We need a forced-air heat sink for the power stage of our new three-phase inverter. Customers run it indoors in dusty plants where nobody wants water pipes. It carries three IGBT modules of the standard 250 x 89 mm kind, 26 mm high without terminals, each held by 14 M5 screws (two rows 73 mm apart, 39 mm pitch). Our busbars put them at 150 mm centres. Each module loses 1840 W at full load, all day. In 40 °C air the module seats must stay under 125 °C, even with one fan dead, and the inverter has to be told which fan it is.

It goes into a bay 900 mm deep, 750 wide and 220 high that breathes from front to back, with the busbars underneath. The rails take four M8 screws, 395 mm apart front to back and 492 across. Our line hoist takes 35 kg, so stay under that with the modules on. You get 12 V DC outlets fused at 4 A each, on M12 A-coded leads, and an earth lead with an M6 ring lug. Fans wear out, so one person must be able to change one from the front with hand tools. Once a year the bay's lid comes off and the fins get cleaned from above, with the fans left where they are. A 12 mm finger probe must not reach the blades.

We'll build 1,000 a year and I want the cost under 700 euros without the modules. We're a sheet-metal and machining shop. The stamping press takes no plate longer than 300 mm, and there's no money for forming tools for housings.

**Design reasoning**

**What 5.5 kW asks of the air**

Three modules give 3 x 1840 = 5520 W. From 40 °C air to a 125 °C seat there are 85 K, so the sink may have at most 85 / 5520 = 0.015 K/W. I let the air warm by about 20 K. That takes 5520 / (1.13 x 1005 x 20) = 0.24 m³/s.

**Modules side by side across the air**

The modules could stand one behind the other along the air. The last would then get air already warmed by the other two, about 13 K hotter. I set them side by side with their long sides along the flow, so each gets fresh air. The rail holes fit this: a base 425 x 512 mm leaves 15 and 10 mm outside the M8 centres.

**Fins from a 300 mm press**

An extrusion can't give channels 2.15 mm wide and 123.8 mm high, a ratio of 58. I use zipper fins: stamped plates whose two flanges reach the next fin and interlock. At 1,000 units a year that is 332,000 plates, enough to carry a progressive die. There are 166 fins of 0.6 mm at 2.75 mm pitch. The 384 mm length is too long for the press, so there are two packs of 190 mm with a 4 mm gap, and their fins need not line up.

The channels leave 165 x 2.15 x 123.8 = 0.044 m² open, so the air runs at 5.5 m/s. Wall friction takes about 12 x 1.9e-5 x 5.5 x 0.38 / 0.00215² = 103 Pa. With entry and exit losses I estimate 150 Pa.

Copper fins would conduct better, but the packs weigh 13.3 kg in aluminium and would weigh 44 kg in copper. That breaks the 35 kg limit alone, and the cost aim too. The fins are 1050, nickel plated to take solder.

**Base and heat pipes**

The base is 6061-T6, 12 mm thick. Module screws enter 7.5 mm. Their flat-bottomed holes are 10.7 mm deep and end 0.8 mm under the fin seat.

The packs overhang the modules by 67 mm at each end, and heat has to get there. A plain 20 mm base would help, but takes the unit to about 34.9 kg, with hardly any margin left on the hoist. I bury flat copper heat pipes instead, five over each module. They sit between the screw rows, where 68 mm is free between threads. Five grooves at 12 mm pitch take 58.6 mm; a sixth would need 70.6.

Pipes and fins are soldered in one go. Water-filled heat pipes can't survive brazing heat, so the solder is tin-bismuth, reflowed at 170 °C under the pipes' 180 °C limit. It melts at 138 °C, so the 125 °C ceiling keeps the joint solid, but not from creeping.

**Four fans wider than the fins**

Standard 120 mm fans are cheap and easy to replace. Three would fit the cover's 467 mm inside width, but losing one then takes a third of the fans. Four lose a quarter, but need 480 mm for their frames alone. So a duct 670 mm wide at the mouth narrows to the 470 mm cover, folded in seven steps.

The fans push, so they run in 40 °C air and not in the warm outlet. Each gives 380 m³/h free and 360 Pa shut. On a straight line between those, 216 m³/h each comes at about 155 Pa. That is only 5 Pa over my estimate for the pack, so the maker's curve has to show it, with the losses of guards and duct added. Each draws 3 A, inside the 4 A fuse, and has its own M12 socket and tacho line.

**Closing the ways round the fins**

The cover clears the fan duct, so there are 24 mm between fin tips and roof: 0.011 m², a quarter of the fins' open area and far easier for air. Fins up to the roof would add 2.5 kg for little, since 0.6 mm sheet carries little heat that far. A Z-shaped baffle riveted under the roof closes the space. Its silicone foam, 10 mm thick, is squeezed to 6.5 mm (35 %) over the gap between the packs. At each side a joggled strip on the cover's wall stops 1.1 mm from the fins, half a channel. Its slanted lower edge centres the cover as it comes down.

**A duct that stands without the cover**

For cleaning, the cover lifts off with its baffles after twelve M4 screws, while the duct stays. Duct and fans weigh about 4.7 kg, centred 240 mm beyond the base's edge: 11 N m. The floor laps the base by 18 mm, with screws 9 mm from the edge, so alone they would pull about 305 N each. Each duct side therefore runs on beside the fins as an arm with a foot on the base. The lever grows to about 87 mm and each foot holds about 63 N.

**A fan tray that hangs**

All four fans sit on one flat plate with ten M4 screws. Four keyhole studs carry it while the screws are out. One person unplugs it, lifts it 3.5 mm and draws it out by two bow handles. The fan frames have 4.15 mm to the mouth's flanges, so the lift is free. The ears for nuts and studs stand between and outside the frames, 3 mm clear of them.

**Sheet metal without forming tools**

Cover, duct, plate and baffles are 1.5 mm 5052, only the duct's sides 2.5 mm, laser cut and folded where they need it. Both duct sides come from one blank, bent opposite ways. Tabs place them in floor and roof for TIG welding. The green powder needs play, so the duct's roof sits 0.2 mm under the cover's. One screw hole each in the duct's floor, the cover's foot and the fan plate gets a 10 mm masking dot before coating, for a toothed washer that earths the sheet. After a fan change the plate's toothed washer goes back to its bare hole, and after each cleaning so does the cover's.

**Bought parts**

Pipes, fans, wire guards, sockets, handles, clinch nuts, studs, screws and rivets are bought, as are the modules.

**Order of assembly**

1. Lay pipes and fin packs in the base with paste, clamp and reflow.
2. Skim the module face flat and tap its holes, which were drilled before plating.
3. Clinch nuts and studs, weld and coat the duct, and screw it to the base.
4. Weld the side baffles into the cover, coat it, rivet in the baffle with its foam, and lower it on.
5. Build the fan tray aside, hang it and screw it.
6. Fit the earth lug, then the modules on thermal grease.

**Check against the brief**

- Seats under 125 °C: to be tested. I estimate 109 °C, with about 3 % of the air leaking past.
- One fan dead: to be tested. Air escapes back through the stopped fan, as there are no flaps. I estimate 9 K more, 118 °C. With the pipes dry I estimate another 6 K, which puts this case at the limit: the pipes' dry-out load has to be worked out, and flaps added if it is too low.
- Dusty plants: not shown. The estimates are for clean fins; what a year's dust does to 2.15 mm channels has to be worked out, and the pitch widened if need be.
- Fan fault reported: met, one tacho line each.
- Module, busbar and rail patterns: met, M5 at 39 x 73, modules at 150 and M8 at 395 x 492 mm.
- Bay 900 x 750 x 220: met, 796 x 670 x 192 mm over handles and screw heads, and 204 high with module terminals that stand 38 from the seat. Whether the 16 mm left suits the busbars has to be checked.
- Under 35 kg: met by calculation, about 30.4 kg (fins 13, base 6, sheet 4.5, modules 3.6, the rest 3).
- Supply and earth: met, 3 A a fan on M12 (the starting current has yet to be checked against the fuse); M6 thread in the base. Powder insulates, so cover, duct and fan plate are each left bare under one screw, with a toothed washer there. The resistance from each of them to the base is to be tested.
- Fan change from the front: met, ten screws and four plugs, then the fan's own screws and socket nut.
- Cleaning from above: met for access, with the fans in place. With the cover off, 35 mm is open between the inlet face and the duct's roof. The fins' tops are closed, so they have to be blown out from the ends. Whether that clears them is to be tested.
- Finger probe: met, the guards' openings are under 7 mm. With the cover off, the blades are 290 mm in from the open neck, beyond the probe's 80 mm.
- 700 euros: not costed; it has to be before release. Aluminium fins, standard fans, folded sheet and the shared blank serve it.

Weak spots: the solder's life under creep and thermal cycling has to be shown by test. With the cover off, someone will lean on the duct's mouth. With sides of 1.5 mm, 100 N there makes 44 N m with the duct's own weight, and I estimate that it would bring the sheet to about 180 MPa against a yield of 193. So the sides with their arms are 2.5 mm, which adds 0.4 kg. A lean of 300 N makes 113 N m and brings them to about 180 x 113 / 44 x (1.5 / 2.5)² = 166 MPa. Away from the welds they yield at about 350 N, so nobody may sit or kneel on the duct. Beside them 5052 softens to about 90 MPa, so the stress there has to be worked out, and the sides thickened if it is higher. The stepped sides take more bends than a plain slope would. The four M8 lifting points take eye bolts on the module face, so the unit has to be turned over after lifting. That is too much to turn by hand: a yoke with pivots, screwed to these points from the fin side, clear of the rails, must turn it on the hoist, and both together must stay under 35 kg. This need is missed so far. The yoke has to weigh less than 4.6 kg; where its pivots sit against the centre of mass, how strong it is and how it reaches round the 670 mm duct have to be worked out.

The model that follows still lacks the yoke. I won't release it until that is settled.

design.py (build123d, millimetres) builds the pieces and their assembly, and ends with product, the parts list, where each made piece names the folder of its shop programs. Its other words: bodies: what moves as one, the first standing still; joins: how the copies of a body hold; joints: a tree, each at 0 in the pose drawn; order: each copy with the way it comes from, and how far; show: about six seconds of the product at work; stands: false if it is held, hung or bolted down; mounted: what a wall, door or bench holds; part_of: the larger machine; yearly: how many are made in a year; spec: the ratings, loads, sizes and flows of such a product; tools: tool points with their payload; harnesses: wires and cables with their ends, holds and runs, cut to length.

FILE: design.py
"""Ducted forced-air heat sink for three IGBT modules. Air flows toward -x."""
from math import radians, sqrt, tan

from build123d import *


# Base
base_l, base_w, base_t = 425, 512, 12
outlet_x = -base_l / 2
tap_drill = {4: 3.3, 5: 4.2, 6: 5.0, 8: 6.8}
drill_depth = 10.7  # blind holes, flat bottomed
tap_depth = {4: 8.0, 5: 9.5, 6: 9.2}  # the tap goes 2.5 pitches or more past the screw's tip
margin_y = 246  # line of the holes in the base's margins
frame_x = 197.5  # M8 through, for the inverter's rails on the module face or brackets on the fin side
lift_x = 160  # M8 through: lifting points for DIN 580 eye bolts on the module face
earth_x = -110  # blind M6; the earth lug lies along the margin

# IGBT modules; their busbars and gate drivers belong to the inverter
module_l, module_h = 250, 26
module_w = 89
module_count, module_pitch = 3, 150
# Seat of the standard 250 x 89 module: 14 x M5 at 39 x 73
seat_count, seat_pitch, seat_rows = 7, 39, 73
well_d, module_flange = 10.5, 8  # screw wells
power_x = (-29, 10, 49, 88)  # M8: plus, minus and two for the phase
control_x = (-108, -86, -64)  # M4 pairs: upper gate, lower gate, thermistor
control_rows, power_depth, control_depth = 20, 16, 8

# Heat pipes: 8 mm tube pressed flat, five over each module
pipe_l, pipe_w, pipe_t = 360, 10.3, 4
pipe_count, pipe_pitch = 5, 12
groove_l, groove_w, groove_depth = 372, 10.6, 4.1

# Zipper fins, drawn without their locks
fin_count, fin_t, fin_pitch, fin_h = 166, 0.6, 2.75, 125
pack_l, pack_count = 190, 2  # two packs in a row suit the fin die
pack_gap = 4  # between the packs, so that their fins need not line up
pack_w = (fin_count - 1) * fin_pitch + fin_t
# A shallow pocket places each pack and keeps its solder; round ears free its corners
pocket_depth, pocket_play, pocket_ear = 0.5, 0.4, 13
pocket_l, pocket_w = pack_l + 2 * pocket_play, pack_w + 2 * pocket_play

# Sheet metal
sheet_t, bend_r = 1.5, 1.5
bend_out = bend_r + sheet_t
side_t, side_r = 2.5, 2.5  # the duct's sides carry whoever leans on its mouth with the cover off
side_out = side_r + side_t
seam_gap = 0.5
paint_gap = 0.2  # the coats of powder between the duct's roof and the cover fill it
m4_clear, clinch_hole, rivet_hole = 4.5, 5.4, 4.2
m4_wide = 5.5  # takes up the tolerance of bends and welds

# Fan cover
cover_l, cover_w, cover_h = 467.5, 470, 150
cover_in = cover_w / 2 - sheet_t
foot_l, foot_y, foot_r = 190, 254, 3  # feet on the base's margins
foot_screw_count, foot_screw_pitch = 4, 55
relief_w, relief_h = 2, 6

# Stepped inlet duct
step_count, tread, riser, shoulder = 7, 42.5, 12.5, 25
shoulder_x = outlet_x + cover_l + seam_gap
mouth_x = shoulder_x + step_count * tread - sheet_t
mouth_y = cover_w / 2 + shoulder + (step_count - 1) * riser
duct_h = cover_h - sheet_t - paint_gap
side_h = duct_h - 2 * sheet_t
neck_x, neck_y = shoulder_x - 28, cover_in - bend_r - seam_gap  # the neck lies inside the cover
lip_x, lip_y = base_l / 2 - 18, cover_in - 2 * seam_gap  # the floor lies on the base from here
lap_screw_count, lap_screw_pitch = 4, 130
# Each side runs on beside the fins as an arm with a foot, so that the duct stands with the cover off
arm_x, arm_h, arm_foot_l, arm_screw_pitch = 100, 20, 50, 30
arm_foot_x = arm_x + arm_foot_l / 2
tab_steps, tab_l, tab_play = (0, 3, 6), 15, 0.25  # tabs place the sides in floor and roof for welding
flange_h, ear_w, ear_h, ear_screw_z, end_screw_y = 10, 24, 22, 13, 318  # seat of the fan plate
tongue_h = duct_h - 2 * (flange_h + seam_gap)

# Fan tray: 120 mm fans with holes on a 105 square
fan_count, fan_pitch = 4, 150
fan_size, fan_depth, fan_bore, fan_square = 120, 38, 116, 105
fan_flange, hub_d, motor_d, motor_h, motor_gap = 4, 50, 42, 30, 0.1
blade_count, blade_h, blade_twist, tip_gap = 7, 26, 40, 1.5
lead_at, lead_l = (fan_size / 2, 40, fan_depth - fan_flange / 2), 50
fan_volts, fan_amps = 12, 3  # about 0.24 m3/s from the four keeps the seats under 110 C in air of 40 C
guard_wire, guard_rings = 1.6, range(10, 59, 8)
# Each fan has its own M12 A-coded connector, IEC 61076-2-101; a flat on its M16 neck keys it in the plate
socket_z, socket_neck, socket_flat, socket_play = 18, 16, 7, 0.2
socket_neck_l, socket_front, socket_back, socket_pins = 7, 18, 14, 3.5
socket_hex, socket_nut_h = 19, 3
# The tray hangs by keyholes on four studs while its screws are out; a bow handle stands between each pair
stud_neck, stud_neck_l, stud_head = 2.5, 2, 4.5
keyhole_d, keyhole_w, keyhole_lift = 6.5, 3, 3.5
handle_d, handle_span, handle_h, handle_thread = 8, 76, 30, 10

# Foam seal over the gap between the packs, at its free size
seal_t, top_seal_w, top_seal_gap = 10, 15, 6.5

# Z-shaped baffle: shuts the room over the fins and keeps the cover's roof from yielding to the foam
baffle_z, baffle_flange = fin_h - pocket_depth + top_seal_gap, 20
baffle_h = cover_h - sheet_t - baffle_z
rivet_x, rivet_count, rivet_pitch = -21, 7, 70

# Joggled side baffles on the cover's walls: they pass the fins by half a channel's width
joggle, joggle_angle, land_w, lead_in_h = 3.7, 20, 24, 8
side_baffle_h = cover_h - bend_out - 2 * seam_gap
baffle_l = 2 * (cover_in - sheet_t - joggle - seam_gap)

wave_washer_t, earth_washer_t, lug_t = 0.5, 1.6, 1.2
ON_FLOOR = (Align.CENTER, Align.CENTER, Align.MIN)
HANGING = (Align.CENTER, Align.CENTER, Align.MAX)


def row(count, pitch):
    """Evenly spaced places about zero."""
    return [(i - (count - 1) / 2) * pitch for i in range(count)]


module_ys = row(module_count, module_pitch)
pack_xs = row(pack_count, pack_l + pack_gap)
groove_ys = [y + dy for y in module_ys for dy in row(pipe_count, pipe_pitch)]
seat_holes = [(x, y) for y in row(2, seat_rows) for x in row(seat_count, seat_pitch)]
module_holes = [(x, y + dy) for y in module_ys for x, dy in seat_holes]
foot_holes = [(x, y) for y in (-margin_y, margin_y) for x in row(foot_screw_count, foot_screw_pitch)]
arm_holes = [(arm_foot_x + x, y) for y in (-margin_y, margin_y) for x in row(2, arm_screw_pitch)]
floor_holes = [((lip_x + base_l / 2) / 2, y) for y in row(lap_screw_count, lap_screw_pitch)]
roof_holes = [((neck_x + shoulder_x) / 2, y) for y in row(lap_screw_count, lap_screw_pitch)]
frame_holes = [(x, y) for x in (-frame_x, frame_x) for y in (-margin_y, margin_y)]
lift_holes = [(x, y) for x in (-lift_x, lift_x) for y in (-margin_y, margin_y)]
earth_hole = (earth_x, margin_y)
tab_places = [(shoulder_x + (i + 0.5) * tread, cover_w / 2 + shoulder + i * riser) for i in tab_steps]
rivet_holes = [(rivet_x, y) for y in row(rivet_count, rivet_pitch)]
fan_ys = row(fan_count, fan_pitch)
ear_ys = [-end_screw_y, *row(fan_count - 1, fan_pitch), end_screw_y]
stud_ys = row(2, fan_count * fan_pitch)
socket_holes = [(y, z) for y in row(fan_count // 2, 2 * fan_pitch) for z in (-socket_z, socket_z)]
handle_feet = [(0, z) for z in row(2, handle_span)]
handle_holes = [(y, z) for y in stud_ys for _, z in handle_feet]
fan_holes = [(x, y) for x in row(2, fan_square) for y in row(2, fan_square)]
tray_holes = [(y, z) for z in row(2, duct_h - 2 * ear_screw_z) for y in ear_ys]
keyholes = [(y, z) for z in row(2, duct_h - 2 * ear_screw_z) for y in stud_ys]


def stair(start_x, start_y, end_x):
    """Corners of the duct's outer face on the +y side, from the neck to the mouth."""
    points = [(start_x, start_y)]
    for i in range(step_count):
        x = shoulder_x + i * tread
        points += [(x, points[-1][1]), (x, cover_w / 2 + shoulder + i * riser)]
    return points + [(end_x, mouth_y)]


def sheet_section(*middle_line, t=sheet_t, r=bend_r):
    """Section of bent sheet along its middle line."""
    with BuildSketch(mode=Mode.PRIVATE) as section:
        with BuildLine():
            FilletPolyline(*middle_line, radius=r + t / 2)
        trace(line_width=t)
    return section.sketch


def foot_section(wall_y, t=sheet_t, r=bend_r):
    """A foot bent outward from the wall whose outer face lies at wall_y."""
    y = wall_y - t / 2
    return sheet_section((y, relief_h), (y, t / 2), (foot_y, t / 2), t=t, r=r)


def duct_plan(start_x, start_y):
    """Flat part of the duct's floor or roof, flush with the stepped sides."""
    edge = stair(start_x, start_y, mouth_x - bend_out)
    with BuildSketch(mode=Mode.PRIVATE) as plan:
        Polygon(*[(x, -y) for x, y in edge], *reversed(edge), align=None)
        for corners, radius in ((edge[1:-1:2], bend_r), (edge[:-1:2], side_out)):
            fillet([v for v in plan.vertices() if (round(v.X, 2), round(abs(v.Y), 2)) in corners], radius)
        with Locations([(x, hand * y) for x, y in tab_places for hand in (-1, 1)]):
            Rectangle(tab_l + 2 * tab_play, 2 * side_t, mode=Mode.SUBTRACT)
    return plan.sketch


def mouth_flange(root):
    """Outline of the flange for the fan plate, from height root up, with its holes for clinch nuts and studs."""
    with BuildSketch(mode=Mode.PRIVATE) as flange:
        with Locations((0, root)):
            Rectangle(2 * mouth_y, flange_h - root, align=(Align.CENTER, Align.MIN))
        with Locations([(y, root) for y in ear_ys + stud_ys]):
            Rectangle(ear_w, ear_h - root, align=(Align.CENTER, Align.MIN))
        fillet([v for v in flange.vertices() if v.Y > root + 1 and abs(v.X) < mouth_y - 1], 3)
        with Locations([(y, ear_screw_z) for y in ear_ys + stud_ys]):
            Circle(clinch_hole / 2, mode=Mode.SUBTRACT)
    return flange.sketch


def make_base():
    with BuildPart() as base:
        Box(base_l, base_w, base_t, align=ON_FLOOR)
        with BuildSketch(Plane.XY.offset(base_t)):
            with Locations([(0, y) for y in groove_ys]):
                SlotOverall(groove_l, groove_w)
        extrude(amount=-pocket_depth - groove_depth, mode=Mode.SUBTRACT)
        fillet(base.edges().group_by(Axis.Z)[-3], pipe_t / 2)
        with BuildSketch(Plane.XY.offset(base_t)):
            with Locations([(x, 0) for x in pack_xs]):
                Rectangle(pocket_l, pocket_w)
                with GridLocations(pocket_l - pocket_ear, pocket_w, 2, 2):
                    Circle(pocket_ear / 2)
        extrude(amount=-pocket_depth, mode=Mode.SUBTRACT)
        for size, z, holes in ((4, base_t, foot_holes + arm_holes + floor_holes),
                               (6, base_t, [earth_hole]),
                               (5, 0, module_holes)):
            with Locations([Location((x, y, z), (0 if z else 180, 0, 0)) for x, y in holes]):
                Hole(size / 2, tap_depth[size])
                Hole(tap_drill[size] / 2, drill_depth)
        with Locations(frame_holes + lift_holes):
            Hole(8 / 2)
    return base.part


def make_fin_pack():
    """Each fin's two flanges reach the next fin and close the floor and roof of a channel."""
    channel = Wire.make_rect(fin_pitch - fin_t, fin_h - 2 * fin_t)
    section = Face(Wire.make_rect(pack_w, fin_h), [Pos(y, 0) * channel for y in row(fin_count - 1, fin_pitch)])
    with BuildPart() as pack:
        extrude(Plane.YZ * Pos(0, fin_h / 2, -pack_l / 2) * section, pack_l, dir=(1, 0, 0), clean=False)
    return pack.part


def wall_cuts():
    """Cuts in the lower edge of the cover's wall: reliefs beside its foot, and a notch over the duct's foot."""
    with BuildSketch(mode=Mode.PRIVATE) as cuts:
        with GridLocations(foot_l + relief_w, 0, 2, 1):
            SlotOverall(2 * relief_h, relief_w, rotation=90)
        with Locations((foot_l / 2, 0)):
            Rectangle(arm_x + arm_foot_l + relief_w - foot_l / 2, 2 * (side_t + seam_gap),
                      align=(Align.MIN, Align.CENTER))
    return cuts.sketch


def make_fan_cover():
    y, z = (cover_w - sheet_t) / 2, cover_h - sheet_t / 2
    with BuildPart() as cover:
        with BuildSketch(Plane.YZ.offset(outlet_x)):
            add(sheet_section((-y, 0), (-y, z), (y, z), (y, 0)))
        extrude(amount=cover_l)
        Box(foot_l, base_w, bend_out, align=ON_FLOOR, mode=Mode.SUBTRACT)
        with BuildSketch(Plane.YZ):
            add(foot_section(cover_w / 2))
            mirror(about=Plane.YZ)
        extrude(amount=foot_l / 2, both=True)
        upright = cover.edges().filter_by(Axis.Z).group_by(Axis.Y)
        fillet(upright[0] + upright[-1], foot_r)
        with BuildSketch(Plane.XZ):
            add(wall_cuts())
        extrude(amount=base_w / 2, both=True, mode=Mode.SUBTRACT)
        with Locations(foot_holes + roof_holes):
            Hole(m4_wide / 2)
        with Locations(rivet_holes):
            Hole(rivet_hole / 2)
    return cover.part


def baffle_line():
    """Middle line of the baffle, from its riveted flange to the one that carries the foam."""
    web_x, top = -baffle_flange / 2, baffle_h - sheet_t / 2
    return [(web_x - baffle_flange, top), (web_x, top), (web_x, sheet_t / 2), (-web_x, sheet_t / 2)]


def make_baffle():
    with BuildPart() as baffle:
        with BuildSketch(Plane.XZ):
            add(sheet_section(*baffle_line()))
        extrude(amount=baffle_l / 2, both=True)
        with Locations(rivet_holes):
            Hole(rivet_hole / 2)
    return baffle.part


def side_baffle_line():
    """Middle line of a side baffle, from the land beside the fins to the flange on the wall at y = 0."""
    root, y = land_w / 2 + joggle / tan(radians(joggle_angle)), -sheet_t / 2
    return [(-land_w / 2, y - joggle), (land_w / 2, y - joggle), (root, y), (root + baffle_flange, y)]


def make_side_baffle():
    line = side_baffle_line()
    tip, knee, root, _ = [x for x, y in line]
    with BuildPart() as baffle:
        with BuildSketch():
            add(sheet_section(*line))
        extrude(amount=side_baffle_h)
        # The joggle's slanted lower edge centres the cover on the fins
        with BuildSketch(Plane.XZ):
            Polygon((tip, 0), (root, 0), (knee, lead_in_h), (tip, lead_in_h), align=None)
        extrude(amount=joggle + sheet_t, mode=Mode.SUBTRACT)
    return baffle.part


def duct_panel(start_x, start_y, holes, hole_d):
    """Floor or roof of the duct, its outer face on z = 0 and its flange turned up."""
    with BuildPart() as panel:
        extrude(duct_plan(start_x, start_y), sheet_t, dir=(0, 0, 1))
        with Locations(holes):
            Hole(hole_d / 2)
        x = mouth_x - sheet_t / 2
        with BuildSketch(Plane.XZ):
            add(sheet_section((x - 2 * bend_out, sheet_t / 2), (x, sheet_t / 2), (x, 2 * bend_out)))
        extrude(amount=mouth_y, both=True)
        with BuildSketch(Plane.YZ.offset(mouth_x)):
            add(mouth_flange(bend_out))
        extrude(amount=-sheet_t)
    return panel.part


def make_duct_floor():
    return duct_panel(lip_x, lip_y, floor_holes, m4_clear)


def make_duct_roof():
    return duct_panel(neck_x, neck_y, roof_holes, clinch_hole)


def side_line():
    """Middle line of the stepped side, from the tip of its arm to the flanges of floor and roof."""
    edge = stair(arm_x - side_t / 2, neck_y, mouth_x - sheet_t - side_t / 2)
    return [(x + side_t / 2, y - side_t / 2) for x, y in edge]


def arm_cuts():
    """Cuts in the side's arm: its sloping back, and the relief beside its foot."""
    top = duct_h - sheet_t
    with BuildSketch(mode=Mode.PRIVATE) as cuts:
        Polygon((arm_x, arm_h), (neck_x, top), (arm_x, top), align=None)
        with Locations((arm_x + arm_foot_l + relief_w / 2, 0)):
            SlotOverall(2 * relief_h, relief_w, rotation=90)
    return cuts.sketch


def make_duct_side():
    """The side toward +y; its foot stands on z = 0."""
    with BuildPart() as side:
        with BuildSketch(Plane.XY.offset(sheet_t)):
            add(sheet_section(*side_line(), t=side_t, r=side_r))
        extrude(amount=side_h)
        fillet(side.edges().filter_by(Axis.Y).group_by(Axis.X)[-1], bend_r)
        with Locations((arm_foot_x, neck_y)):
            Box(arm_foot_l, 2 * side_out, side_out, align=ON_FLOOR, mode=Mode.SUBTRACT)
        with BuildSketch(Plane.YZ.offset(arm_x)):
            add(foot_section(neck_y, t=side_t, r=side_r))
        extrude(amount=arm_foot_l)
        fillet([e for e in side.edges().filter_by(Axis.Z) if abs(e.center().Y - foot_y) < 0.01], foot_r)
        with Locations([(x, y) for x, y in arm_holes if y > 0]):
            Hole(m4_wide / 2)
        with BuildSketch(Plane.XZ):
            add(arm_cuts())
        extrude(amount=-foot_y, mode=Mode.SUBTRACT)
        with Locations([(x, y - side_t / 2) for x, y in tab_places]):
            Box(tab_l, side_t, duct_h, align=ON_FLOOR)
        # A tongue between the two flanges reaches the fan plate
        with Locations((mouth_x - sheet_t / 2, mouth_y - side_t / 2, duct_h / 2)):
            Box(sheet_t, side_t, tongue_h)
    return side.part


def make_duct_side_mirrored():
    return mirror(make_duct_side(), Plane.XZ)


def socket_section(play):
    """The connector's neck with its flat."""
    with BuildSketch(mode=Mode.PRIVATE) as neck:
        Circle(socket_neck / 2 + play)
        split(bisect_by=Plane.YZ.offset(socket_flat + play), keep=Keep.BOTTOM)
    return neck.sketch


def make_fan_plate():
    with BuildPart() as plate:
        with BuildSketch():
            RectangleRounded(2 * mouth_y, duct_h, 2)
            with Locations([(y, 0) for y in fan_ys]):
                Circle(fan_bore / 2, mode=Mode.SUBTRACT)
                with Locations(fan_holes):
                    Circle(m4_clear / 2, mode=Mode.SUBTRACT)
            with Locations(tray_holes):
                Circle(m4_wide / 2, mode=Mode.SUBTRACT)
            with Locations(handle_holes):
                Circle(m4_clear / 2, mode=Mode.SUBTRACT)
            with Locations(socket_holes):
                add(socket_section(socket_play), mode=Mode.SUBTRACT)
            with Locations([(y, z - keyhole_lift) for y, z in keyholes]):
                Circle(keyhole_d / 2, mode=Mode.SUBTRACT)
            with Locations([(y, z - keyhole_lift / 2) for y, z in keyholes]):
                SlotCenterToCenter(keyhole_lift, keyhole_w, rotation=90, mode=Mode.SUBTRACT)
        extrude(amount=sheet_t)
    return plate.part


def make_top_seal():
    with BuildPart() as seal:
        Box(top_seal_w, baffle_l, seal_t)
    return seal.part


# Bought parts

def make_heat_pipe():
    with BuildPart() as pipe:
        with BuildSketch(Plane.YZ):
            SlotOverall(pipe_w, pipe_t)
        extrude(amount=pipe_l / 2, both=True)
    return pipe.part


def make_igbt_module():
    """Its copper plate lies on z = 0 and its terminals face +z."""
    with BuildPart() as module:
        Box(module_l, module_w, module_h, align=ON_FLOOR)
        with Locations((0, 0, module_h)):
            with Locations(seat_holes):
                CounterBoreHole(5.5 / 2, well_d / 2, module_h - module_flange)
            with Locations([(x, 0) for x in power_x]):
                Hole(8 / 2, power_depth)
            with Locations([(x, y) for x in control_x for y in row(2, control_rows)]):
                Hole(4 / 2, control_depth)
    return module.part


def make_fan_frame():
    """Air enters at z = 0 and leaves past the motor's struts."""
    with BuildPart() as frame:
        with BuildSketch(Plane.XY, Plane.XY.offset(fan_depth - fan_flange)):
            RectangleRounded(fan_size, fan_size, 6)
            with Locations(fan_holes):
                Circle(m4_clear / 2, mode=Mode.SUBTRACT)
        extrude(amount=fan_flange)
        Cylinder(fan_size / 2 - 0.25, fan_depth, align=ON_FLOOR)
        Hole(fan_bore / 2)
        with BuildSketch(Plane.XY.offset(fan_depth)):
            Circle(hub_d / 2)
            for angle in (45, 135):
                Rectangle(fan_size, 5, rotation=angle)
        extrude(amount=-fan_flange)
        with Locations((0, 0, fan_depth)):
            Cylinder(motor_d / 2, motor_h, align=HANGING)
    return frame.part


def make_fan_rotor():
    """A cup over the motor, with blades that blow toward +z when it turns about +z."""
    with BuildSketch() as blades:
        with PolarLocations(0, blade_count):
            Rectangle(fan_bore / 2 - tip_gap, 3, align=(Align.MIN, Align.CENTER))
    with BuildPart() as rotor:
        with Locations((0, 0, fan_flange)):
            add(Solid.extrude_linear_with_rotation(blades.face(), (0, 0, 0), (0, 0, blade_h), -blade_twist))
        with Locations((0, 0, fan_flange - 1)):
            Cylinder(hub_d / 2, blade_h + 2, align=ON_FLOOR)
        with Locations((0, 0, fan_depth)):
            Hole(motor_d / 2 + motor_gap, motor_h + motor_gap)
    return rotor.part


def make_finger_guard():
    with BuildPart() as guard:
        with Locations((0, 0, guard_wire / 2)):
            with PolarLocations(0, 2, 45, 180):
                Box(fan_square * sqrt(2), guard_wire, guard_wire)
            with Locations(fan_holes):
                Cylinder(m4_clear / 2 + guard_wire, guard_wire)
                Hole(m4_clear / 2)
        with Locations((0, 0, 1.25 * guard_wire)):
            for radius in guard_rings:
                Torus(radius, guard_wire / 2)
    return guard.part


def make_fan_socket():
    """Its hexagon bears on z = 0; the M16 neck and the M12 x 1 thread point to -z, the potted back to +z."""
    with BuildPart() as socket:
        with BuildSketch():
            RegularPolygon(socket_hex / 2, 6, major_radius=False)
        extrude(amount=4)
        Cylinder(13 / 2, socket_back, align=ON_FLOOR)
        extrude(socket_section(0), socket_neck_l, dir=(0, 0, -1))
        Cylinder(12 / 2, socket_front, align=HANGING)
        with Locations((0, 0, -9)):
            Cylinder(5, 9, align=HANGING, mode=Mode.SUBTRACT)
        with GridLocations(socket_pins, socket_pins, 2, 2):
            Cylinder(0.5, 16, align=HANGING)
    return socket.part


def make_tray_stud():
    """Its shank is clinched flush in the sheet under z = 0."""
    with BuildPart() as stud:
        Cylinder(clinch_hole / 2, sheet_t, align=HANGING)
        Cylinder(stud_neck / 2, stud_neck_l, align=ON_FLOOR)
        with Locations((0, 0, stud_neck_l)):
            Cylinder(stud_head / 2, 1, align=ON_FLOOR)
    return stud.part


def make_tray_handle():
    y, z = handle_span / 2, handle_h - handle_d / 2
    with BuildPart() as handle:
        with BuildLine(Plane.YZ):
            FilletPolyline((-y, 0), (-y, z), (y, z), (y, 0), radius=1.5 * handle_d)
        with BuildSketch():
            with Locations((0, -y)):
                Circle(handle_d / 2)
        sweep()
        with Locations(handle_feet):
            Hole(4 / 2, handle_thread)
    return handle.part


def make_pan_screw(d, length, head_d, head_h):
    with BuildPart() as screw:
        Cylinder(head_d / 2, head_h, align=ON_FLOOR)
        fillet(screw.edges().sort_by(Axis.Z)[-1], head_h / 2)
        with BuildSketch(Plane.XY.offset(head_h)):
            Rectangle(d, d / 4)
            Rectangle(d / 4, d)
        extrude(amount=-head_h / 2, mode=Mode.SUBTRACT)
        Cylinder(d / 2, length, align=HANGING)
    return screw.part


def make_cap_screw(d, length, head_d, key):
    with BuildPart() as screw:
        Cylinder(head_d / 2, d, align=ON_FLOOR)
        with BuildSketch(Plane.XY.offset(d)):
            RegularPolygon(key / 2, 6, major_radius=False)
        extrude(amount=-d / 2, mode=Mode.SUBTRACT)
        Cylinder(d / 2, length, align=HANGING)
    return screw.part


def make_nut(d, flats, height):
    with BuildPart() as nut:
        with BuildSketch():
            RegularPolygon(flats / 2, 6, major_radius=False)
            Circle(d / 2, mode=Mode.SUBTRACT)
        extrude(amount=height)
    return nut.part


def make_washer(bore, outside, thickness):
    with BuildPart() as washer:
        Cylinder(outside / 2, thickness, align=ON_FLOOR)
        Hole(bore / 2)
    return washer.part


def make_rivet(d, grip, head_d, head_h):
    """As set, with a round head at each end."""
    dome = (head_d ** 2 / 4 + head_h ** 2) / (2 * head_h)
    with BuildPart() as rivet:
        with Locations((0, 0, head_h - dome)):
            Sphere(dome)
        split(bisect_by=Plane.XY)
        mirror(about=Plane.XY.offset(-grip / 2))
        Cylinder(d / 2, grip, align=HANGING)
    return rivet.part


def make_earth_lug():
    """DIN 46234 6-16, its barrel toward +y."""
    with BuildPart() as lug:
        with BuildSketch():
            Circle(11 / 2)
            Rectangle(6, 11, align=(Align.CENTER, Align.MIN))
            Circle(6.5 / 2, mode=Mode.SUBTRACT)
        extrude(amount=lug_t)
        with BuildSketch(Plane.XZ.offset(-10)):
            with Locations((0, 5.8 / 2 + lug_t)):
                Circle(8 / 2)
                Circle(5.8 / 2, mode=Mode.SUBTRACT)
        extrude(amount=-10)
    return lug.part


def make_clinch_nut():
    with BuildPart() as nut:
        Cylinder(7.9 / 2, 2, align=ON_FLOOR)
        Cylinder(clinch_hole / 2, 0.9, align=HANGING)
        Hole(4 / 2)
    return nut.part


# Where things stand
deck_z = module_h + base_t
axis_z = deck_z + duct_h / 2
flip = Rot(180, 0, 0)
deck = Pos(0, 0, deck_z)
seat = Pos(0, 0, module_h) * flip
roof_at = Pos(0, 0, deck_z + duct_h) * flip
tray = Location(Plane.YZ) * Pos(0, axis_z, mouth_x)  # x across the duct, y up, z out of the mouth
# The two fans of a pair turn their leads toward the sockets between them
fan_places = [tray * Pos(y, 0) * flip * Rot(0, 0, 180 * i) for i, y in enumerate(fan_ys)]
socket_places = [tray * Pos(y, z) * flip for y, z in socket_holes]
handle_seats = [tray * Pos(y, z) * flip for y, z in handle_holes]
fan_bolts = [tray * Pos(y + dy, dz) for y in fan_ys for dy, dz in fan_holes]
ear_nuts = [Pos(mouth_x - sheet_t, y, ear_screw_z) * Rot(0, -90, 0) for y in ear_ys]
ear_studs = [Pos(mouth_x, y, ear_screw_z) * Rot(0, 90, 0) for y in stud_ys]
roof_nuts = [Pos(x, y, sheet_t) for x, y in roof_holes]
floor_seats = [deck * Pos(x, y, sheet_t) for x, y in floor_holes] + [deck * Pos(x, y, side_t) for x, y in arm_holes]
foot_seats = [deck * Pos(x, y, sheet_t) for x, y in foot_holes]
roof_seats = [deck * Pos(x, y, cover_h) for x, y in roof_holes]
tray_seats = [tray * Pos(y, z, sheet_t) for y, z in tray_holes]
# Here toothed washers on bare sheet earth the duct, the cover and the fan plate
bond_seats = [floor_seats[0], foot_seats[0], tray_seats[0]]
earth_seat = deck * Pos(*earth_hole, lug_t + earth_washer_t)
on_washer = Pos(0, 0, wave_washer_t)

if __name__ == "__main__":
    fin_pack, heat_pipe, side_baffle = make_fin_pack(), make_heat_pipe(), make_side_baffle()
    stud, handle, module, socket = make_tray_stud(), make_tray_handle(), make_igbt_module(), make_fan_socket()
    fan_frame, fan_rotor, guard = make_fan_frame(), make_fan_rotor(), make_finger_guard()
    sheet_screw, fan_screw = make_pan_screw(4, 8, 8, 3.1), make_pan_screw(4, 16, 8, 3.1)
    module_screw, wave_washer = make_cap_screw(5, 16, 8.5, 4), make_washer(5.3, 10, wave_washer_t)
    clinch_nut, fan_nut = make_clinch_nut(), make_nut(4, 7, 5)
    socket_nut = make_nut(socket_neck, socket_hex, socket_nut_h)
    sheet_washer, rivet = make_washer(4.3, 9, wave_washer_t), make_rivet(4, 2 * sheet_t, 7, 2.4)
    tooth_washer = make_washer(4.3, 8, wave_washer_t)  # as thick as the wave washers, drawn without its teeth
    assembly = Compound(children=[
        Pos(0, 0, module_h) * make_base(),  # Base-1
        *[deck * Pos(0, y, -pocket_depth - groove_depth / 2) * heat_pipe for y in groove_ys],  # Heat pipe
        *[deck * Pos(x, 0, -pocket_depth) * fin_pack for x in pack_xs],  # Fin pack
        deck * make_duct_floor(),  # Duct floor-1
        roof_at * make_duct_roof(),  # Duct roof-1
        deck * make_duct_side(),  # Duct side-1
        deck * make_duct_side_mirrored(),  # Duct side mirrored-1
        *[panel * at * clinch_nut for panel in (deck, roof_at) for at in ear_nuts],  # Tray nut
        *[panel * at * stud for panel in (deck, roof_at) for at in ear_studs],  # Tray stud
        *[roof_at * at * clinch_nut for at in roof_nuts],  # Roof nut
        *[at * sheet_washer for at in floor_seats[1:]],  # Floor washer
        *[at * on_washer * sheet_screw for at in floor_seats],  # Floor screw
        deck * make_fan_cover(),  # Fan cover-1
        deck * Pos(0, 0, baffle_z) * make_baffle(),  # Baffle-1
        *[deck * Pos(x, y, cover_h) * rivet for x, y in rivet_holes],  # Baffle rivet
        deck * Pos(0, 0, baffle_z - seal_t / 2) * make_top_seal(),  # Top seal-1
        *[deck * Rot(0, 0, a) * Pos(0, cover_in, seam_gap) * side_baffle for a in (0, 180)],  # Side baffle
        *[at * sheet_washer for at in foot_seats[1:]],  # Foot washer
        *[at * on_washer * sheet_screw for at in foot_seats],  # Foot screw
        *[at * sheet_washer for at in roof_seats],  # Roof washer
        *[at * on_washer * sheet_screw for at in roof_seats],  # Roof screw
        tray * make_fan_plate(),  # Fan plate-1
        *[tray * Pos(y, 0, sheet_t) * handle for y in stud_ys],  # Tray handle
        *[at * sheet_washer for at in handle_seats],  # Handle washer
        *[at * on_washer * sheet_screw for at in handle_seats],  # Handle screw
        *[at * fan_frame for at in fan_places],  # Fan frame
        *[at * fan_rotor for at in fan_places],  # Fan rotor
        *[tray * Pos(y, 0, sheet_t) * guard for y in fan_ys],  # Finger guard
        *[at * Pos(0, 0, sheet_t + guard_wire) * fan_screw for at in fan_bolts],  # Fan screw
        *[at * Pos(0, 0, -fan_flange) * flip * fan_nut for at in fan_bolts],  # Fan nut
        *[at * socket for at in socket_places],  # Fan socket
        *[tray * Pos(y, z, sheet_t) * socket_nut for y, z in socket_holes],  # Socket nut
        *[at * sheet_washer for at in tray_seats[1:]],  # Tray washer
        *[at * tooth_washer for at in bond_seats],  # Bond washer
        *[at * on_washer * sheet_screw for at in tray_seats],  # Tray screw
        deck * Pos(*earth_hole) * Rot(0, 0, 90) * make_earth_lug(),  # Earth lug-1
        deck * Pos(*earth_hole, lug_t) * make_washer(6.4, 12, earth_washer_t),  # Earth washer-1
        earth_seat * make_washer(6.4, 12, wave_washer_t),  # Earth spring washer-1
        earth_seat * on_washer * make_pan_screw(6, 10, 12, 4.6),  # Earth screw-1
        *[seat * Pos(0, y) * module for y in module_ys],  # IGBT module
        *[seat * Pos(x, y, module_flange) * wave_washer for x, y in module_holes],  # Module washer
        *[seat * Pos(x, y, module_flange + wave_washer_t) * module_screw for x, y in module_holes],  # Module screw
    ])


def copies(name, count, first=1):
    return [f"{name}-{i}" for i in range(first, first + count)]


def point(place, *local):
    return [round(v, 2) for v in (place * Pos(*local)).position]


def put(names, way, travel):
    return {"put": names, "from": way, "travel": travel}


def fan_harness(i):
    """A fan's three leads in a sleeve, soldered and potted in its own socket, with which the fan is changed."""
    n = i + 1
    return {
        "name": f"Fan {n}", "after": f"Fan nut-{len(fan_bolts)}",
        "ends": {"fan": {"on": f"Fan frame-{n}", "by": "lead", "at": point(fan_places[i], *lead_at),
                         "out": [0, (-1) ** i, 0], "row": UP, "pitch": 1.6},
                 "socket": {"on": f"Fan socket-{n}", "by": "solder", "at": point(socket_places[i], 0, 0, socket_back),
                            "out": INSIDE, "row": [0, 1, 0], "pitch": socket_pins}},
        "runs": [{"via": ["fan", lead_l, "socket"], "cover": "sleeve"}],
        "wires": [["+12V", "fan.1", "socket.1", "AWG22 red", fan_amps],
                  [f"TACHO{n}", "fan.2", "socket.2", "AWG26 yellow", 0.01],
                  ["0V", "fan.3", "socket.3", "AWG22 black", fan_amps]]}


UP, DOWN, OUTSIDE, INSIDE = [0, 0, 1], [0, 0, -1], [1, 0, 0], [-1, 0, 0]
GREEN = "#00ad5c paint"
SHEET = "aluminium 5052-H32"
FAN = (f"axial fan 120 x 120 x 38, {fan_volts} V {fan_volts * fan_amps} W, 380 m3/h free, 360 Pa shut, "
       "ball bearings, tacho output")
pipes, packs = copies("Heat pipe", len(groove_ys)), copies("Fin pack", pack_count)
floor_ear_nuts, roof_ear_nuts = copies("Tray nut", len(ear_ys)), copies("Tray nut", len(ear_ys), len(ear_ys) + 1)
floor_studs, roof_studs = copies("Tray stud", len(stud_ys)), copies("Tray stud", len(stud_ys), len(stud_ys) + 1)
cover_nuts, sides = copies("Roof nut", len(roof_holes)), ["Duct side-1", "Duct side mirrored-1"]
side_baffles = copies("Side baffle", 2)
fans = range(1, fan_count + 1)

product = {
    "name": "Ducted forced-air IGBT heat sink",
    "yearly": 1000,
    "part_of": "three-phase inverter",
    "stands": False,
    "mounted": ["Base-1"],  # by the inverter's own screws, in the four M8 at its corners
    "pieces": {
        # The base is bare on its skimmed module face only, and nickel plated elsewhere
        "Base": {"folder": "base", "material": "aluminium 6061-T6", "finish": "aluminium"},
        "Fin pack": {"folder": "fin_pack", "material": "aluminium 1050-H14", "finish": "nickel"},
        # Cover, duct floor and fan plate are masked from the powder under their bond washers
        "Fan cover": {"folder": "fan_cover", "material": SHEET, "finish": GREEN},
        "Duct floor": {"folder": "duct_floor", "material": SHEET, "finish": GREEN},
        "Duct roof": {"folder": "duct_roof", "material": SHEET, "finish": GREEN},
        "Duct side": {"folder": "duct_side", "material": SHEET, "finish": GREEN},
        "Duct side mirrored": {"folder": "duct_side_mirrored", "material": SHEET, "finish": GREEN},
        "Fan plate": {"folder": "fan_plate", "material": SHEET, "finish": GREEN},
        "Baffle": {"folder": "baffle", "material": SHEET, "finish": "aluminium"},
        "Side baffle": {"folder": "side_baffle", "material": SHEET, "finish": GREEN},
        # The seal is soft silicone foam with a silicone adhesive
        "Top seal": {"folder": "top_seal", "material": "foam", "finish": "dark grey foam"},
        # The heavy wall keeps the flattened tube in shape under the 9 bar of its steam at 180 C
        "Heat pipe": {"bought": "heat pipe 8 x 360, wall 0.5, flattened to 4, sintered wick, water, "
                                "to 150 C in service and 180 C in soldering",
                      "material": "copper", "finish": "copper", "grams": 55},
        "IGBT module": {"bought": "IGBT half-bridge module 1700 V 1000 A with thermistor, 1840 W loss",
                        "finish": "#d4d400 plastic", "grams": 1200,
                        "threads": [{"male": False, "d": 8, "pitch": 1.25, "from": [x, 0, module_h],
                                     "to": [x, 0, module_h - power_depth]} for x in power_x]},
        "Fan frame": {"bought": FAN, "material": "PBT-GF30", "finish": "black plastic", "grams": 260},
        "Fan rotor": {"bought": FAN, "material": "PBT-GF30", "finish": "black plastic", "grams": 100},
        "Finger guard": {"bought": "wire finger guard for a 120 mm fan", "material": "mild steel S235",
                         "finish": "chrome", "grams": 35},
        # The socket is a brass shell with a keyed plastic insert, drawn as one piece
        "Fan socket": {"bought": "panel connector M12 A-coded, 4 pins of 4 A, M16 x 1.5 neck with flat, pottable back",
                       "material": "brass C360", "finish": "nickel", "grams": 20,
                       "threads": [{"male": True, "d": socket_neck, "pitch": 1.5, "from": [0, 0, 0],
                                    "to": [0, 0, -socket_neck_l]},
                                   {"male": True, "d": 12, "pitch": 1, "from": [0, 0, -socket_neck_l],
                                    "to": [0, 0, -socket_front]}]},
        "Socket nut": {"bought": "lock nut M16 x 1.5 for a panel connector", "material": "brass C360",
                       "finish": "nickel", "grams": 3,
                       "threads": [{"male": False, "d": socket_neck, "pitch": 1.5, "from": [0, 0, 0],
                                    "to": [0, 0, socket_nut_h]}]},
        "Tray handle": {"bought": f"bow handle {handle_d} x {handle_span}, {handle_h} high, tapped M4",
                        "material": "mild steel S235", "finish": "chrome", "grams": 50,
                        "threads": [{"male": False, "d": 4, "pitch": 0.7, "from": [x, y, 0],
                                     "to": [x, y, handle_thread]} for x, y in handle_feet]},
        "Tray stud": {"bought": "self-clinching keyhole stud for 1.5 sheet", "material": "stainless steel 303",
                      "finish": "stainless steel", "grams": 0.5},
        "Tray nut": {"bought": "CLINCH M4"},
        "Roof nut": {"bought": "CLINCH M4"},
        "Baffle rivet": {"bought": "RIVET 4x3"},
        "Bond washer": {"bought": "toothed lock washer for M4, external teeth, 8 x 0.5",
                        "material": "stainless steel 303", "finish": "stainless steel", "grams": 0.1},
        **{f"{place} washer": {"bought": "DIN137 M4"} for place in ("Floor", "Foot", "Roof", "Tray", "Handle")},
        "Floor screw": {"bought": "ISO7045 M4x8"},
        "Foot screw": {"bought": "ISO7045 M4x8"},
        "Roof screw": {"bought": "ISO7045 M4x8"},
        "Tray screw": {"bought": "ISO7045 M4x8"},
        "Handle screw": {"bought": "ISO7045 M4x8"},
        "Fan screw": {"bought": "ISO7045 M4x16"},
        "Fan nut": {"bought": "ISO10511 M4"},
        "Earth washer": {"bought": "ISO7089 M6"},
        "Earth lug": {"bought": "ring lug DIN 46234 6-16, for the inverter's earth lead", "material": "copper",
                      "finish": "tin", "grams": 4},
        "Earth spring washer": {"bought": "DIN137 M6"},
        "Earth screw": {"bought": "ISO7045 M6x10"},
        "Module washer": {"bought": "DIN137 M5"},
        "Module screw": {"bought": "ISO4762 M5x16"},
    },
    "bodies": {"frame": ["Base-1"], **{f"rotor {i}": [f"Fan rotor-{i}"] for i in fans}},
    "joins": [
        *[[piece, "Base-1", "solder"] for piece in pipes + packs],  # tin-bismuth, one clamped reflow at 170 C
        *[[pipe, pack, "solder"] for pipe in pipes for pack in packs],
        *[[side, panel, "weld"] for side in sides for panel in ("Duct floor-1", "Duct roof-1")],  # TIG in a jig
        *[[baffle, "Fan cover-1", "weld"] for baffle in side_baffles],  # spot welds
        # The nuts and studs clinch: the sheet flows into their knurl and undercut
        *[[piece, "Duct floor-1", "press"] for piece in floor_ear_nuts + floor_studs],
        *[[piece, "Duct roof-1", "press"] for piece in roof_ear_nuts + roof_studs + cover_nuts],
        ["Top seal-1", "Baffle-1", "glue"],  # adhesive backing
    ],
    "joints": [{"name": f"fan {i}", "type": "hinge", "on": "frame", "moves": f"rotor {i}",
                "at": point(fan_places[i - 1], 0, 0, fan_depth / 2), "axis": INSIDE} for i in fans],
    "order": [
        {"put": ["Base-1"]},
        put(pipes, UP, 20),
        *[put([pack], UP, 140) for pack in packs],
        {"group": "roof", "steps": [
            {"put": ["Duct roof-1"]}, put(roof_ear_nuts + roof_studs, INSIDE, 10), put(cover_nuts, DOWN, 10)]},
        {"group": "duct", "steps": [
            {"put": ["Duct floor-1"]}, put(floor_ear_nuts + floor_studs, INSIDE, 10),
            put(sides, UP, 30), put(["@roof"], UP, 30)]},
        put(["@duct"], UP, 140),
        put(["Bond washer-1"] + copies("Floor washer", len(floor_seats) - 1), UP, 160),
        put(copies("Floor screw", len(floor_seats)), UP, 160),
        {"group": "cover", "steps": [
            {"put": ["Fan cover-1"]}, put(side_baffles, DOWN, 160), put(["Baffle-1"], DOWN, 160),
            put(copies("Baffle rivet", rivet_count), UP, 15), put(["Top seal-1"], DOWN, 160)]},
        put(["@cover"], UP, 160),
        put(["Bond washer-2"] + copies("Foot washer", len(foot_holes) - 1), UP, 20),
        put(copies("Roof washer", len(roof_holes)), UP, 20),
        put(copies("Foot screw", len(foot_holes)) + copies("Roof screw", len(roof_holes)), UP, 20),
        {"group": "tray", "steps": [
            {"put": ["Fan plate-1"]},
            put(copies("Tray handle", len(stud_ys)), OUTSIDE, 10),
            put(copies("Handle washer", len(handle_holes)), INSIDE, 15),
            put(copies("Handle screw", len(handle_holes)), INSIDE, 15),
            put(copies("Fan socket", fan_count), INSIDE, 25),
            put(copies("Socket nut", fan_count), OUTSIDE, 20),
            *[put([f"Fan frame-{i}", f"Fan rotor-{i}"], INSIDE, 20) for i in fans],
            put(copies("Finger guard", fan_count), OUTSIDE, 20),
            put(copies("Fan screw", len(fan_bolts)), OUTSIDE, 20),
            # The nuts go in between the fans' corner flanges, from below and from above
            {"put": copies("Fan nut", len(fan_bolts))[0::2], "path": [[-12, 0, 0], [0, 0, -25]]},
            {"put": copies("Fan nut", len(fan_bolts))[1::2], "path": [[-12, 0, 0], [0, 0, 25]]}]},
        {"put": ["@tray"], "path": [[0, 0, keyhole_lift], [70, 0, 0]]},
        put(["Bond washer-3"] + copies("Tray washer", len(tray_holes) - 1), OUTSIDE, 15),
        put(copies("Tray screw", len(tray_holes)), OUTSIDE, 15),
        *[put([f"Earth {piece}-1"], UP, 15) for piece in ("lug", "washer", "spring washer", "screw")],
        # Each module lies on 0.1 of thermal grease, which is not drawn
        put(copies("IGBT module", module_count), DOWN, 30),
        put(copies("Module washer", len(module_holes)), DOWN, 25),
        put(copies("Module screw", len(module_holes)), DOWN, 40),
    ],
    "harnesses": [fan_harness(i) for i in range(fan_count)],
    "show": [{"move": {f"fan {i}": 2160 for i in fans}, "seconds": 6, "steady": True}],
    "spec": {
        # Volts, amps and watts are the fans' supply, which the inverter fuses at 4 A a socket
        # watts_lost is the modules' heat
        "volts": fan_volts, "amps": fan_count * fan_amps, "watts": fan_count * fan_volts * fan_amps,
        "watts_lost": 5520, "cooling": "forced air", "grams": 30400,
        "size": [None, 2 * mouth_y, None],
        "mates": [*[["Base-1", "sink 250x89", [0, y, module_h], DOWN] for y in module_ys],
                  *[[module, "M8"] for module in copies("IGBT module", module_count)],
                  ["Base-1", "M8"], *[[f"Fan socket-{i}", "M12x1"] for i in fans]],
        "swap": {"pull": OUTSIDE, "grip": "Tray handle-1", "release": "ten screws, then lift off the studs",
                 "live": False, "tools": True},
        "flows": [{"of": "air", "in": [mouth_x - 1, fan_ys[1], axis_z + 38], "out": [outlet_x + 5, 0, axis_z]}],
    },
}
